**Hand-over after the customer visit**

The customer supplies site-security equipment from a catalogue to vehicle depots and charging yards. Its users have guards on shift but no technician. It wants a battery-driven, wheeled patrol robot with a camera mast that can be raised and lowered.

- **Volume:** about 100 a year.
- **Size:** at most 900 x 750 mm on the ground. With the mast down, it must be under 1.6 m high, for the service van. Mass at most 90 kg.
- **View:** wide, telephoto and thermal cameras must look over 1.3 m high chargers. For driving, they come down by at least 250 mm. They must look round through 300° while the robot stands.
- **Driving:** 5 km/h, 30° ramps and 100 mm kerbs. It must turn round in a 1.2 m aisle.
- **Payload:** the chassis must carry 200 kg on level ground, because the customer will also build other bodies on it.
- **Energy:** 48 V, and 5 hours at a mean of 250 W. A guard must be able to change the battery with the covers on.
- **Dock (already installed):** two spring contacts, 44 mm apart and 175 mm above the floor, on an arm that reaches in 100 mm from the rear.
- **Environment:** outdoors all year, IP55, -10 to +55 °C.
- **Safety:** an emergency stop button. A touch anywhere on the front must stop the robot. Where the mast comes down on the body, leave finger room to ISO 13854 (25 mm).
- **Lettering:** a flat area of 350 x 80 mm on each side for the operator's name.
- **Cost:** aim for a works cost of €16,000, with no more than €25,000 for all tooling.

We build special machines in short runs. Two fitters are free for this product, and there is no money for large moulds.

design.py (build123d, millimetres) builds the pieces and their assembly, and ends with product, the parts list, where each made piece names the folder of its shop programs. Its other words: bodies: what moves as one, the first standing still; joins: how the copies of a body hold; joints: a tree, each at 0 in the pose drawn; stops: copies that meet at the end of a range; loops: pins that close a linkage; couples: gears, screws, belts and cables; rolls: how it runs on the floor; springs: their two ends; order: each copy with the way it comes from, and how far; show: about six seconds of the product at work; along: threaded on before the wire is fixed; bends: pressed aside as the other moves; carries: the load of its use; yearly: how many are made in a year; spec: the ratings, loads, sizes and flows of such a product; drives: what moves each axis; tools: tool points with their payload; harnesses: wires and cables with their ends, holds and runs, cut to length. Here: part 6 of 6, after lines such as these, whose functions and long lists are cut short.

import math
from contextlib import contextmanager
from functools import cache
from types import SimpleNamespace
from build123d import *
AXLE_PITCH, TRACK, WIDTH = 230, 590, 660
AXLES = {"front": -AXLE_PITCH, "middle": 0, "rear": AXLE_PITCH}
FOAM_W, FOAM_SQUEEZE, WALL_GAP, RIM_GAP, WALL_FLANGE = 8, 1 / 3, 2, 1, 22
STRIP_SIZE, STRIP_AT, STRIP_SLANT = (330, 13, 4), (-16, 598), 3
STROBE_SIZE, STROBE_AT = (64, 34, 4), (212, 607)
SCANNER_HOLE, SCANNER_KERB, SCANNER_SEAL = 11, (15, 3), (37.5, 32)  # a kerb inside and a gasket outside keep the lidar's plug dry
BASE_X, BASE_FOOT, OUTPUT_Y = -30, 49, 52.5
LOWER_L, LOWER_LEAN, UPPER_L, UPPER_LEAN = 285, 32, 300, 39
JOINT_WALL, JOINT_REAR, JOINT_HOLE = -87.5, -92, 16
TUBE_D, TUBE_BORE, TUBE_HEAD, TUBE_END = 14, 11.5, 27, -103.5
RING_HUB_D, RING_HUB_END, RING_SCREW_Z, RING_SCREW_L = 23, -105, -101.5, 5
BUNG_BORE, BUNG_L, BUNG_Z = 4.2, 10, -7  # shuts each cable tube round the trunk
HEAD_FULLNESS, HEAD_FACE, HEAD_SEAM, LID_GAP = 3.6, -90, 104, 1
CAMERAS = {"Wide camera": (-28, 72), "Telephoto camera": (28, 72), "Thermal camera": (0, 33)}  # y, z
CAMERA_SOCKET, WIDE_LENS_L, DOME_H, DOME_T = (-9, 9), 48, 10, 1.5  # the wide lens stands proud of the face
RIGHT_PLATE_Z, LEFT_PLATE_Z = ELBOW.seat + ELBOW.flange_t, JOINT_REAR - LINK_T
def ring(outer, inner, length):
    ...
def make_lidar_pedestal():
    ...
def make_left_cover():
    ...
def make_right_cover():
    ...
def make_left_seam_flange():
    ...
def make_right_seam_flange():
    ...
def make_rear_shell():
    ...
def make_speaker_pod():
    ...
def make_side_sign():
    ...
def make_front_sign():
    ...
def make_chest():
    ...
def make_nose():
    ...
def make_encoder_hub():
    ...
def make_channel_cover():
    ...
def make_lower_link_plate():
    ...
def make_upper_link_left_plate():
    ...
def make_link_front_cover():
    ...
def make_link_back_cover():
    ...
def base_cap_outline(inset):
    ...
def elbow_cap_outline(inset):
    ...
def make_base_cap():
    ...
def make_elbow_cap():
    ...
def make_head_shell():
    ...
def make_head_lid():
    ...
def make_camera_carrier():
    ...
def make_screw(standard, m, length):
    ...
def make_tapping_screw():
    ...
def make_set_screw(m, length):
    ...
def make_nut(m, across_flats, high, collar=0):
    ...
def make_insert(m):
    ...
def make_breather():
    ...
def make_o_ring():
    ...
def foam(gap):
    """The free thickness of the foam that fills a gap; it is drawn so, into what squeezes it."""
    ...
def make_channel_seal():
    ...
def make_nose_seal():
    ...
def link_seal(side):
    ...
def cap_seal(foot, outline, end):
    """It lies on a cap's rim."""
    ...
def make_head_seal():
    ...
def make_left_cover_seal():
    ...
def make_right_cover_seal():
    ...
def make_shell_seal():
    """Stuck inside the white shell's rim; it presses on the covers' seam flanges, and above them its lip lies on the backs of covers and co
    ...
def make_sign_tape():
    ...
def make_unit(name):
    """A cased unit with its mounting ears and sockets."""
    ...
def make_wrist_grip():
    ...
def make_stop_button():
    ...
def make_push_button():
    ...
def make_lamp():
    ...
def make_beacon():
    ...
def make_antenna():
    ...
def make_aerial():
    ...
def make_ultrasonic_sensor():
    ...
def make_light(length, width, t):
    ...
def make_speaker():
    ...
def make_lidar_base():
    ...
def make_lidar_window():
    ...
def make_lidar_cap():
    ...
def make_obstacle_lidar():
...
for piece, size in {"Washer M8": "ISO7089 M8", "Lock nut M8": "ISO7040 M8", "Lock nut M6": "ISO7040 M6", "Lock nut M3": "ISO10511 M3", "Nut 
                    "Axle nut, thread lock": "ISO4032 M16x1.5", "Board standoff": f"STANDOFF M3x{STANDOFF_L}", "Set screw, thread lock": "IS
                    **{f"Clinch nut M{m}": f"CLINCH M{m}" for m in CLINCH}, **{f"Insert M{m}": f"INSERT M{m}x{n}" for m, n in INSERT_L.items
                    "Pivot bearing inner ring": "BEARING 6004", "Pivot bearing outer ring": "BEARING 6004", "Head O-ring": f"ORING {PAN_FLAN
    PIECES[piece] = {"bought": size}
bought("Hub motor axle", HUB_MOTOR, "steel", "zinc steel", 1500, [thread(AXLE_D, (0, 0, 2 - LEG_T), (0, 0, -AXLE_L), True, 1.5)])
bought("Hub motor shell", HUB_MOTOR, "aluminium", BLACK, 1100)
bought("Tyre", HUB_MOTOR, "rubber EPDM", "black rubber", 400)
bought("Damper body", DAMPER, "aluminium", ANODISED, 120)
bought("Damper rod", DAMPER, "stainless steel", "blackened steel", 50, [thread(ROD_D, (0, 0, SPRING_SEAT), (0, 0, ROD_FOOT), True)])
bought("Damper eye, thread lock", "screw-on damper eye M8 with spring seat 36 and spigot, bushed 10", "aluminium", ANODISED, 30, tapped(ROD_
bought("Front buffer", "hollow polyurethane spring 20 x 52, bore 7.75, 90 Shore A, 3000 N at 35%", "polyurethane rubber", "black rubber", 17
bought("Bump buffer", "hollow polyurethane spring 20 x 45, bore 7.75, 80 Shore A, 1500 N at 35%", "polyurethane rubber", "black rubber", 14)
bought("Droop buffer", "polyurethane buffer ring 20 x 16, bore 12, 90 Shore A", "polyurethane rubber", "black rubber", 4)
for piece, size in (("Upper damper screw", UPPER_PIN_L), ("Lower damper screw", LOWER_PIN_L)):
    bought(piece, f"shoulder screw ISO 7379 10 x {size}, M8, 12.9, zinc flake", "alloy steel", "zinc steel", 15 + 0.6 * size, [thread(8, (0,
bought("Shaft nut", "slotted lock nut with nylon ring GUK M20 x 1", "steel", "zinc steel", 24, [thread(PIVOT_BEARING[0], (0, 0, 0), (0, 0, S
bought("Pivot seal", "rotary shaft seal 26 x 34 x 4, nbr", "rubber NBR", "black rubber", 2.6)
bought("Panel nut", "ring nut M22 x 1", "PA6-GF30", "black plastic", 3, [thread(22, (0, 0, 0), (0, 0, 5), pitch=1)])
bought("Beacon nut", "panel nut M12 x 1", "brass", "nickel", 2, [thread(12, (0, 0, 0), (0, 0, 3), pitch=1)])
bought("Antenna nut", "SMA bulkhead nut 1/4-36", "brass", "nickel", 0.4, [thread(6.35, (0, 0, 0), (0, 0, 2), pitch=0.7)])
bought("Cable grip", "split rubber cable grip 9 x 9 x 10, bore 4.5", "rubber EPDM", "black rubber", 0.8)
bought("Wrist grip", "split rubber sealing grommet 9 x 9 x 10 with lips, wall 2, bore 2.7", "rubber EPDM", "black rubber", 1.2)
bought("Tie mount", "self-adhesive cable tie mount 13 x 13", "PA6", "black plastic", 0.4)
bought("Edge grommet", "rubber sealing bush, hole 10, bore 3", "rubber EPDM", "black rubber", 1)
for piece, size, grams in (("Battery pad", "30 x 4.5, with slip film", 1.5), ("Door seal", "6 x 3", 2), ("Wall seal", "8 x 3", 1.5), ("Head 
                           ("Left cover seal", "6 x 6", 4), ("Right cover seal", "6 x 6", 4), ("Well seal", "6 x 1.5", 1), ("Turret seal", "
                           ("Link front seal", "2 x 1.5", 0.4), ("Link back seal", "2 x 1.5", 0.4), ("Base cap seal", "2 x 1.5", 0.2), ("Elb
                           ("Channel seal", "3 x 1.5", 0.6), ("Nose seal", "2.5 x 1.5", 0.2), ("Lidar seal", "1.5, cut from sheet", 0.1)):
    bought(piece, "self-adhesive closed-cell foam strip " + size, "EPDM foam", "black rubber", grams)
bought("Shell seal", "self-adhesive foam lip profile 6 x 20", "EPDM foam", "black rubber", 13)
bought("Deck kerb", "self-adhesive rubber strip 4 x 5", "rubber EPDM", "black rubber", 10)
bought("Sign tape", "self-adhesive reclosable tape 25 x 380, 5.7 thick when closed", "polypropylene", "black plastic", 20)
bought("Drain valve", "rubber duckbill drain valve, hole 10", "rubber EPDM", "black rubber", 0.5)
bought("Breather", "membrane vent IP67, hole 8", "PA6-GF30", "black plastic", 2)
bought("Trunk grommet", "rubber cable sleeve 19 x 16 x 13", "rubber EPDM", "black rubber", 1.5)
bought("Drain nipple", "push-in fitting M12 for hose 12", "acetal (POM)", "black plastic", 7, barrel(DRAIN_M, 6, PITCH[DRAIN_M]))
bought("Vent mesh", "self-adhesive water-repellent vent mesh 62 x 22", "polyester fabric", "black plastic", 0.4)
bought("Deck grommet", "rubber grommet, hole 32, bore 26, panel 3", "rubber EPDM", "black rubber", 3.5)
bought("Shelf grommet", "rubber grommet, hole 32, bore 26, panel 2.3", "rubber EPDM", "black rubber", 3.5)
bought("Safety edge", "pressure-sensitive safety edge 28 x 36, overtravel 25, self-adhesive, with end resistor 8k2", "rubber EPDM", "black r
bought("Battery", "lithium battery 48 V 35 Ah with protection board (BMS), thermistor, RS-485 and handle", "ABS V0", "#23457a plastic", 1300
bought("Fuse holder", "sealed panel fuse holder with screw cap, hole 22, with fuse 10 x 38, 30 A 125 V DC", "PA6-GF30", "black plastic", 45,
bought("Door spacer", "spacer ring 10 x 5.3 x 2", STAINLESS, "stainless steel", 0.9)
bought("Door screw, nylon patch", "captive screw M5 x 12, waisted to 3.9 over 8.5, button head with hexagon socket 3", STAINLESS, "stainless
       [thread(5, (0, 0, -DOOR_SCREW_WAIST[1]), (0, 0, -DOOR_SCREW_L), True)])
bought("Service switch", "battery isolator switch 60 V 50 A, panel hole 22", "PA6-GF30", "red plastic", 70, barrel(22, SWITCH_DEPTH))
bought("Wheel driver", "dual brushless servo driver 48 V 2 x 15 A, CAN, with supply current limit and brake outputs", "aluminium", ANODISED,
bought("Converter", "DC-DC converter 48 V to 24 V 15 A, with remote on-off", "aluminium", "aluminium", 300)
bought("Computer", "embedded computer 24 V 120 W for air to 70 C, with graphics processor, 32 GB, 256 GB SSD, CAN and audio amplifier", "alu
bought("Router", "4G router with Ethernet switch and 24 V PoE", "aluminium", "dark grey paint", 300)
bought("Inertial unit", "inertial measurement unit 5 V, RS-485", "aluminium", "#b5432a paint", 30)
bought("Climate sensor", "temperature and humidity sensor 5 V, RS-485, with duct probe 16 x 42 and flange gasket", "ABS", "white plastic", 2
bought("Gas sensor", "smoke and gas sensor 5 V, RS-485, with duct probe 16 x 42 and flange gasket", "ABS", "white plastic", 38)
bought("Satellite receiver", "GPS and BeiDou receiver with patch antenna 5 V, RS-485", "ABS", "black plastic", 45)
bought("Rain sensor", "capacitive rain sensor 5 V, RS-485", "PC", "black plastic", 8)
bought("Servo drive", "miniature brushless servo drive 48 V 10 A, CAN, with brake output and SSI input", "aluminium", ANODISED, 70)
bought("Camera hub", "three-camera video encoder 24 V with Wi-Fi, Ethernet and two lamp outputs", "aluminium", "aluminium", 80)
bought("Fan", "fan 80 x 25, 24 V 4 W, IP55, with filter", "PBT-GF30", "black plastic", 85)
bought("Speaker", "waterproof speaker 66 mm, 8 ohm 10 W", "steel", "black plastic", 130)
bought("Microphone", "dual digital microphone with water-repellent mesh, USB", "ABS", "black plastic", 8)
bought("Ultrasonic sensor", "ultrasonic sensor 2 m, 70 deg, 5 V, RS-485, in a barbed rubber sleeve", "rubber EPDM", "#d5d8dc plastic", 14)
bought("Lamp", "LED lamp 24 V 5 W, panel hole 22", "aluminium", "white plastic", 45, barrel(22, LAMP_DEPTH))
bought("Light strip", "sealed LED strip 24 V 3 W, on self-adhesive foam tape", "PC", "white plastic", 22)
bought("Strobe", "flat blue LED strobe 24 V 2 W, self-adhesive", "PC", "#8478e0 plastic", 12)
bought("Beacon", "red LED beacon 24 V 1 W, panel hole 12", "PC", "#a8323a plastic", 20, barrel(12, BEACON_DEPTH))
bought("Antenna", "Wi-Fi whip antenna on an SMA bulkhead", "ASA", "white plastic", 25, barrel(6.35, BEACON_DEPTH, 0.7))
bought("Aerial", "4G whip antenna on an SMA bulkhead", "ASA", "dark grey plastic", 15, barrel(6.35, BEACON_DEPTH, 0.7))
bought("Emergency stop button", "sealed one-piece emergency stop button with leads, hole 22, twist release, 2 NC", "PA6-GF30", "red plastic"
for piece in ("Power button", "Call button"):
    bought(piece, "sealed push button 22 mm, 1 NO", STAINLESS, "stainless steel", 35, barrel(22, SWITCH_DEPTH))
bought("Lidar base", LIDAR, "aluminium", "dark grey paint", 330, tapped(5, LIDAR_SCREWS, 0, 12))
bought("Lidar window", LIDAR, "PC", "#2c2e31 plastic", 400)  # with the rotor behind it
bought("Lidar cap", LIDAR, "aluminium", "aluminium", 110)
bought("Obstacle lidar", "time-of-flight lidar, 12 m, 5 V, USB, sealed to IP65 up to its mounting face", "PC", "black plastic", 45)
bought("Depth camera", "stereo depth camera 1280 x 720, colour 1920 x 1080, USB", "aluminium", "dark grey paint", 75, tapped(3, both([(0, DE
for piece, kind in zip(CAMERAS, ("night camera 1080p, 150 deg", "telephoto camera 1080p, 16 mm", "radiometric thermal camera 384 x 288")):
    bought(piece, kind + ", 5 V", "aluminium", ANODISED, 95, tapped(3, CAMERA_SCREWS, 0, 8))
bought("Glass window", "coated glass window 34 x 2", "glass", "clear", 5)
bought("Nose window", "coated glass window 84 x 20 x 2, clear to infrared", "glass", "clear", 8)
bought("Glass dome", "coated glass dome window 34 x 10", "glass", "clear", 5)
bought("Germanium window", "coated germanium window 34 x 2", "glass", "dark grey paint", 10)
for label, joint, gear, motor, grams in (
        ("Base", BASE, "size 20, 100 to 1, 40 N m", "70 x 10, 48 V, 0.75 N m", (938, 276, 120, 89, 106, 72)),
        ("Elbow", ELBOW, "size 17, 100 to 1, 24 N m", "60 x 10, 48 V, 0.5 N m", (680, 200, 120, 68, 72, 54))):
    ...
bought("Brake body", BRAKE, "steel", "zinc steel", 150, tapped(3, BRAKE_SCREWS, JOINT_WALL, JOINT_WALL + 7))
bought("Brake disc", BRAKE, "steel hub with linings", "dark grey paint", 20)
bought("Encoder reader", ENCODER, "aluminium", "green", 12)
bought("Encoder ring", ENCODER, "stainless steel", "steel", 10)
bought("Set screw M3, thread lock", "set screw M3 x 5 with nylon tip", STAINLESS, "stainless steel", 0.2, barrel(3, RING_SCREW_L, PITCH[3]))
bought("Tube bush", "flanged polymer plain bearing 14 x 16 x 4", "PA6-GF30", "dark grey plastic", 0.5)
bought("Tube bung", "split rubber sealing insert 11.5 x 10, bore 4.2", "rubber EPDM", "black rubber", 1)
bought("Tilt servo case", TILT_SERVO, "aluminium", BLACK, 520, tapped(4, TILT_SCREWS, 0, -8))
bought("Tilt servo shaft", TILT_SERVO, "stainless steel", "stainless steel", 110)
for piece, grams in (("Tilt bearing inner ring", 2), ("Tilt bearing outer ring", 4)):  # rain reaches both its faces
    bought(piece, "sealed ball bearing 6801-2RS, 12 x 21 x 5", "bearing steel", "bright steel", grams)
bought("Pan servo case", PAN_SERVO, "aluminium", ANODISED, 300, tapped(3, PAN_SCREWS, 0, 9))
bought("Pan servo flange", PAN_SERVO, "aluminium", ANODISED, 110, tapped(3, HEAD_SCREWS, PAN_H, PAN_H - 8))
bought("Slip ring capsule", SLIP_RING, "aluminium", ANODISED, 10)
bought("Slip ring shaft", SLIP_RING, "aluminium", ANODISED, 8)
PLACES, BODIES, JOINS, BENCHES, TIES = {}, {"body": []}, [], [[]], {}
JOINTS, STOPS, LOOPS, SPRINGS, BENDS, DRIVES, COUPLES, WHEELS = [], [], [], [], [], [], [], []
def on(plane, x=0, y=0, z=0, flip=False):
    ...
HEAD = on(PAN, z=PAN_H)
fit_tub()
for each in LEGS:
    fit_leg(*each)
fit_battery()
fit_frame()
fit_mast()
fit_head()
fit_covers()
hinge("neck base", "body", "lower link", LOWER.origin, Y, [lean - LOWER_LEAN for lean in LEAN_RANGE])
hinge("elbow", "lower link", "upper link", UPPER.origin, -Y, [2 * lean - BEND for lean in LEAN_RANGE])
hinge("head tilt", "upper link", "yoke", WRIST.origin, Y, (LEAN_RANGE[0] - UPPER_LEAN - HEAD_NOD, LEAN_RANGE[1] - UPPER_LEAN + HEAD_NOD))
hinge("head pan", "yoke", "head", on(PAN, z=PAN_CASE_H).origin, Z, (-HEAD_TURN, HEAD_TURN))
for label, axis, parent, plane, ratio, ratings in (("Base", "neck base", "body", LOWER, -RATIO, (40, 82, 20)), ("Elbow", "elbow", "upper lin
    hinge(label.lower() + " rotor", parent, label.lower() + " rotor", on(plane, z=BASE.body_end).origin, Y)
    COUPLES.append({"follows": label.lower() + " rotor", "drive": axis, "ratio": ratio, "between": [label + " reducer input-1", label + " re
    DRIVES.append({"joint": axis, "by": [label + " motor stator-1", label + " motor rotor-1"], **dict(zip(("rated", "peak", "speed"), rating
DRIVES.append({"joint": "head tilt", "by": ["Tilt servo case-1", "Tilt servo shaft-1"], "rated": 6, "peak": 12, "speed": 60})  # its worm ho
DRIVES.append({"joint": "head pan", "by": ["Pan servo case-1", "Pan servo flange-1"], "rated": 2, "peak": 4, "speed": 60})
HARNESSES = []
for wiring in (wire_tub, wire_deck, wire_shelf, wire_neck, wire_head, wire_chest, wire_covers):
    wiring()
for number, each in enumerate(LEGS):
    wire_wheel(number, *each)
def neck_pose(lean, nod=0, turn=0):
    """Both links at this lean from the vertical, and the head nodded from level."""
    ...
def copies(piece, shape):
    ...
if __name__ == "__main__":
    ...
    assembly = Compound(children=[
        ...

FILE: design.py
        *copies("Slip ring shaft", make_slip_ring_shaft()),  # Slip ring shaft
        *copies("Slip ring capsule", make_slip_ring_capsule()),  # Slip ring capsule
        *copies("Upper link left plate", make_upper_link_left_plate()),  # Upper link left plate
        *copies("Tilt servo case", make_tilt_servo_case()),  # Tilt servo case
        *copies("Tilt servo shaft", make_tilt_servo_shaft()),  # Tilt servo shaft
        *copies("Button screw M4x10, thread lock", make_screw("ISO7380", 4, 10)),  # Button screw M4x10, thread lock
        *copies("Set screw, thread lock", make_set_screw(6, 12)),  # Set screw, thread lock
        *copies("Link front cover", make_link_front_cover()),  # Link front cover
        *copies("Link front seal", link_seal(-1)),  # Link front seal
        *copies("Wrist grip", make_wrist_grip()),  # Wrist grip
        *copies("Breather", make_breather()),  # Breather
        *copies("Cap screw M3x10, thread lock", make_screw("ISO4762", 3, 10)),  # Cap screw M3x10, thread lock
        *copies("Encoder reader", make_encoder_reader()),  # Encoder reader
        *copies("Encoder ring", make_encoder_ring()),  # Encoder ring
        *copies("Encoder hub", make_encoder_hub()),  # Encoder hub
        *copies("Set screw M3, thread lock", make_set_screw(3, RING_SCREW_L)),  # Set screw M3, thread lock
        *copies("Lower link plate", make_lower_link_plate()),  # Lower link plate
        *copies("Tube bung", ring(TUBE_BORE, BUNG_BORE, BUNG_L)),  # Tube bung
        *copies("Channel seal", make_channel_seal()),  # Channel seal
        *copies("Channel cover", make_channel_cover()),  # Channel cover
        *copies("Button screw M4x35, thread lock", make_screw("ISO7380", 4, 35)),  # Button screw M4x35, thread lock
        *copies("Base cap", make_base_cap()),  # Base cap
        *copies("Base cap seal", cap_seal(JOINT_REAR, base_cap_outline, BASE_FOOT)),  # Base cap seal
        *copies("Button screw M3x16, nylon patch", make_screw("ISO7380", 3, 16)),  # Button screw M3x16, nylon patch

        *copies("Elbow cap", make_elbow_cap()),  # Elbow cap
        *copies("Elbow cap seal", cap_seal(LEFT_PLATE_Z, elbow_cap_outline, UPPER_L)),  # Elbow cap seal
        *copies("Link back cover", make_link_back_cover()),  # Link back cover
        *copies("Link back seal", link_seal(1)),  # Link back seal
        *copies("Cap screw M6x20, thread lock", make_screw("ISO4762", 6, 20)),  # Cap screw M6x20, thread lock
        *copies("Lidar pedestal", make_lidar_pedestal()),  # Lidar pedestal
        *copies("Lidar base", make_lidar_base()),  # Lidar base
        *copies("Lidar window", make_lidar_window()),  # Lidar window
        *copies("Lidar cap", make_lidar_cap()),  # Lidar cap
        *copies("Cap screw M5x45, thread lock", make_screw("ISO4762", 5, 45)),  # Cap screw M5x45, thread lock
        *copies("Button screw M6x20, thread lock", make_screw("ISO7380", 6, 20)),  # Button screw M6x20, thread lock
        *copies("Head shell", make_head_shell()),  # Head shell
        *copies("Insert M3", make_insert(3)),  # Insert M3
        *copies("Glass dome", make_glass_dome()),  # Glass dome
        *copies("Glass window", make_window()),  # Glass window
        *copies("Germanium window", make_window()),  # Germanium window
        *copies("Antenna", make_antenna()),  # Antenna
        *copies("Antenna nut", make_nut(6.35, 8, 2)),  # Antenna nut
        *copies("Beacon", make_beacon()),  # Beacon
        *copies("Beacon nut", make_nut(12, 15, 3)),  # Beacon nut
        *copies("Head O-ring", make_o_ring()),  # Head O-ring
        *copies("Camera carrier", make_camera_carrier()),  # Camera carrier
        *copies("Wide camera", make_camera(WIDE_LENS_L, hood=0)),  # Wide camera
        *copies("Telephoto camera", make_camera()),  # Telephoto camera
        *copies("Thermal camera", make_camera()),  # Thermal camera
        *copies("Camera hub", make_unit("Camera hub")),  # Camera hub
        *copies("Button screw M3x6, nylon patch", make_screw("ISO7380", 3, 6)),  # Button screw M3x6, nylon patch
        *copies("Head seal", make_head_seal()),  # Head seal
        *copies("Head lid", make_head_lid()),  # Head lid
        *copies("Chest", make_chest()),  # Chest
        *copies("Nose", make_nose()),  # Nose
        *copies("Nose window", make_nose_window()),  # Nose window
        *copies("Nose seal", make_nose_seal()),  # Nose seal
        *copies("Lidar seal", ring(*SCANNER_SEAL, foam(RIM_GAP))),  # Lidar seal
        *copies("Depth camera", make_depth_camera()),  # Depth camera
        *copies("Obstacle lidar", make_obstacle_lidar()),  # Obstacle lidar
        *copies("Button screw M3x12, nylon patch", make_screw("ISO7380", 3, 12)),  # Button screw M3x12, nylon patch
        *copies("Lock nut M3", make_nut(3, 5.5, 2.4, 1.5)),  # Lock nut M3
        *copies("Microphone", make_microphone()),  # Microphone
        *copies("Button screw M4x10, nylon patch", make_screw("ISO7380", 4, 10)),  # Button screw M4x10, nylon patch
        *copies("Left cover", make_left_cover()),  # Left cover
        *copies("Left cover seal", make_left_cover_seal()),  # Left cover seal
        *copies("Left seam flange", make_left_seam_flange()),  # Left seam flange
        *copies("Ultrasonic sensor", make_ultrasonic_sensor()),  # Ultrasonic sensor
        *copies("Lamp", make_lamp()),  # Lamp
        *copies("Light strip", make_light(*STRIP_SIZE)),  # Light strip
        *copies("Front sign", make_front_sign()),  # Front sign
        *copies("Side sign", make_side_sign()),  # Side sign
        *copies("Sign tape", make_sign_tape()),  # Sign tape
        *copies("Button screw M5x16, nylon patch", make_screw("ISO7380", 5, 16)),  # Button screw M5x16, nylon patch
        *copies("Right cover", make_right_cover()),  # Right cover
        *copies("Right cover seal", make_right_cover_seal()),  # Right cover seal
        *copies("Right seam flange", make_right_seam_flange()),  # Right seam flange
        *copies("Aerial", make_aerial()),  # Aerial
        *copies("Rear shell", make_rear_shell()),  # Rear shell
        *copies("Shell seal", make_shell_seal()),  # Shell seal
        *copies("Power button", make_push_button()),  # Power button
        *copies("Emergency stop button", make_stop_button()),  # Emergency stop button
        *copies("Call button", make_push_button()),  # Call button
        *copies("Strobe", make_light(*STROBE_SIZE)),  # Strobe
        *copies("Speaker pod", make_speaker_pod()),  # Speaker pod
        *copies("Speaker", make_speaker()),  # Speaker
        *copies("Tapping screw", make_tapping_screw()),  # Tapping screw
    ])

product = {
    "name": "Six-wheel outdoor security patrol robot with folding camera neck",
    "yearly": 100,
    "pieces": PIECES,
    "bodies": BODIES,
    "joins": JOINS,
    "joints": JOINTS,
    "stops": STOPS,
    "loops": LOOPS,
    "springs": SPRINGS,
    "bends": BENDS,
    "couples": COUPLES,
    "drives": DRIVES,
    "rolls": {"along": [-1, 0, 0], "wheels": WHEELS},
    "tools": [{"on": "Head shell-1", "at": list(on(HEAD, HEAD_FACE, 0, CAMERAS["Wide camera"][1]).origin), "payload_kg": 0}],  # the cameras are its load
    "harnesses": HARNESSES,
    "order": BENCHES[0],
    "show": [
        {"move": {"roll": 300, **neck_pose(59)}, "seconds": 1.5},
        *[{"move": {"roll": 400 + k * AXLE_PITCH, **{f"{axle} left leg": 4 * (n == k) for n, axle in enumerate(AXLES)}}, "seconds": 0.5, "steady": True}
          for k in range(4)],
        {"move": neck_pose(12), "seconds": 2.5},
        {"move": neck_pose(12, -20, 80), "seconds": 1.5},
        {"move": neck_pose(12, 15, -90), "seconds": 3},
        {"move": {"roll": 1400, "neck base": 0, "elbow": 0, "head tilt": 0, "head pan": 0}, "seconds": 1.5},
    ],
    "carries": [{"on": ["Tub-1"], "newtons": 1962}],  # the chassis' payload of 200 kg
    "spec": {"size": [720, WIDTH, None], "grams": 80000, "volts": 48, "watts": 250, "run_hours": 5, "ip": 55, "use": "outdoor", "celsius": [-10, 55]},
}
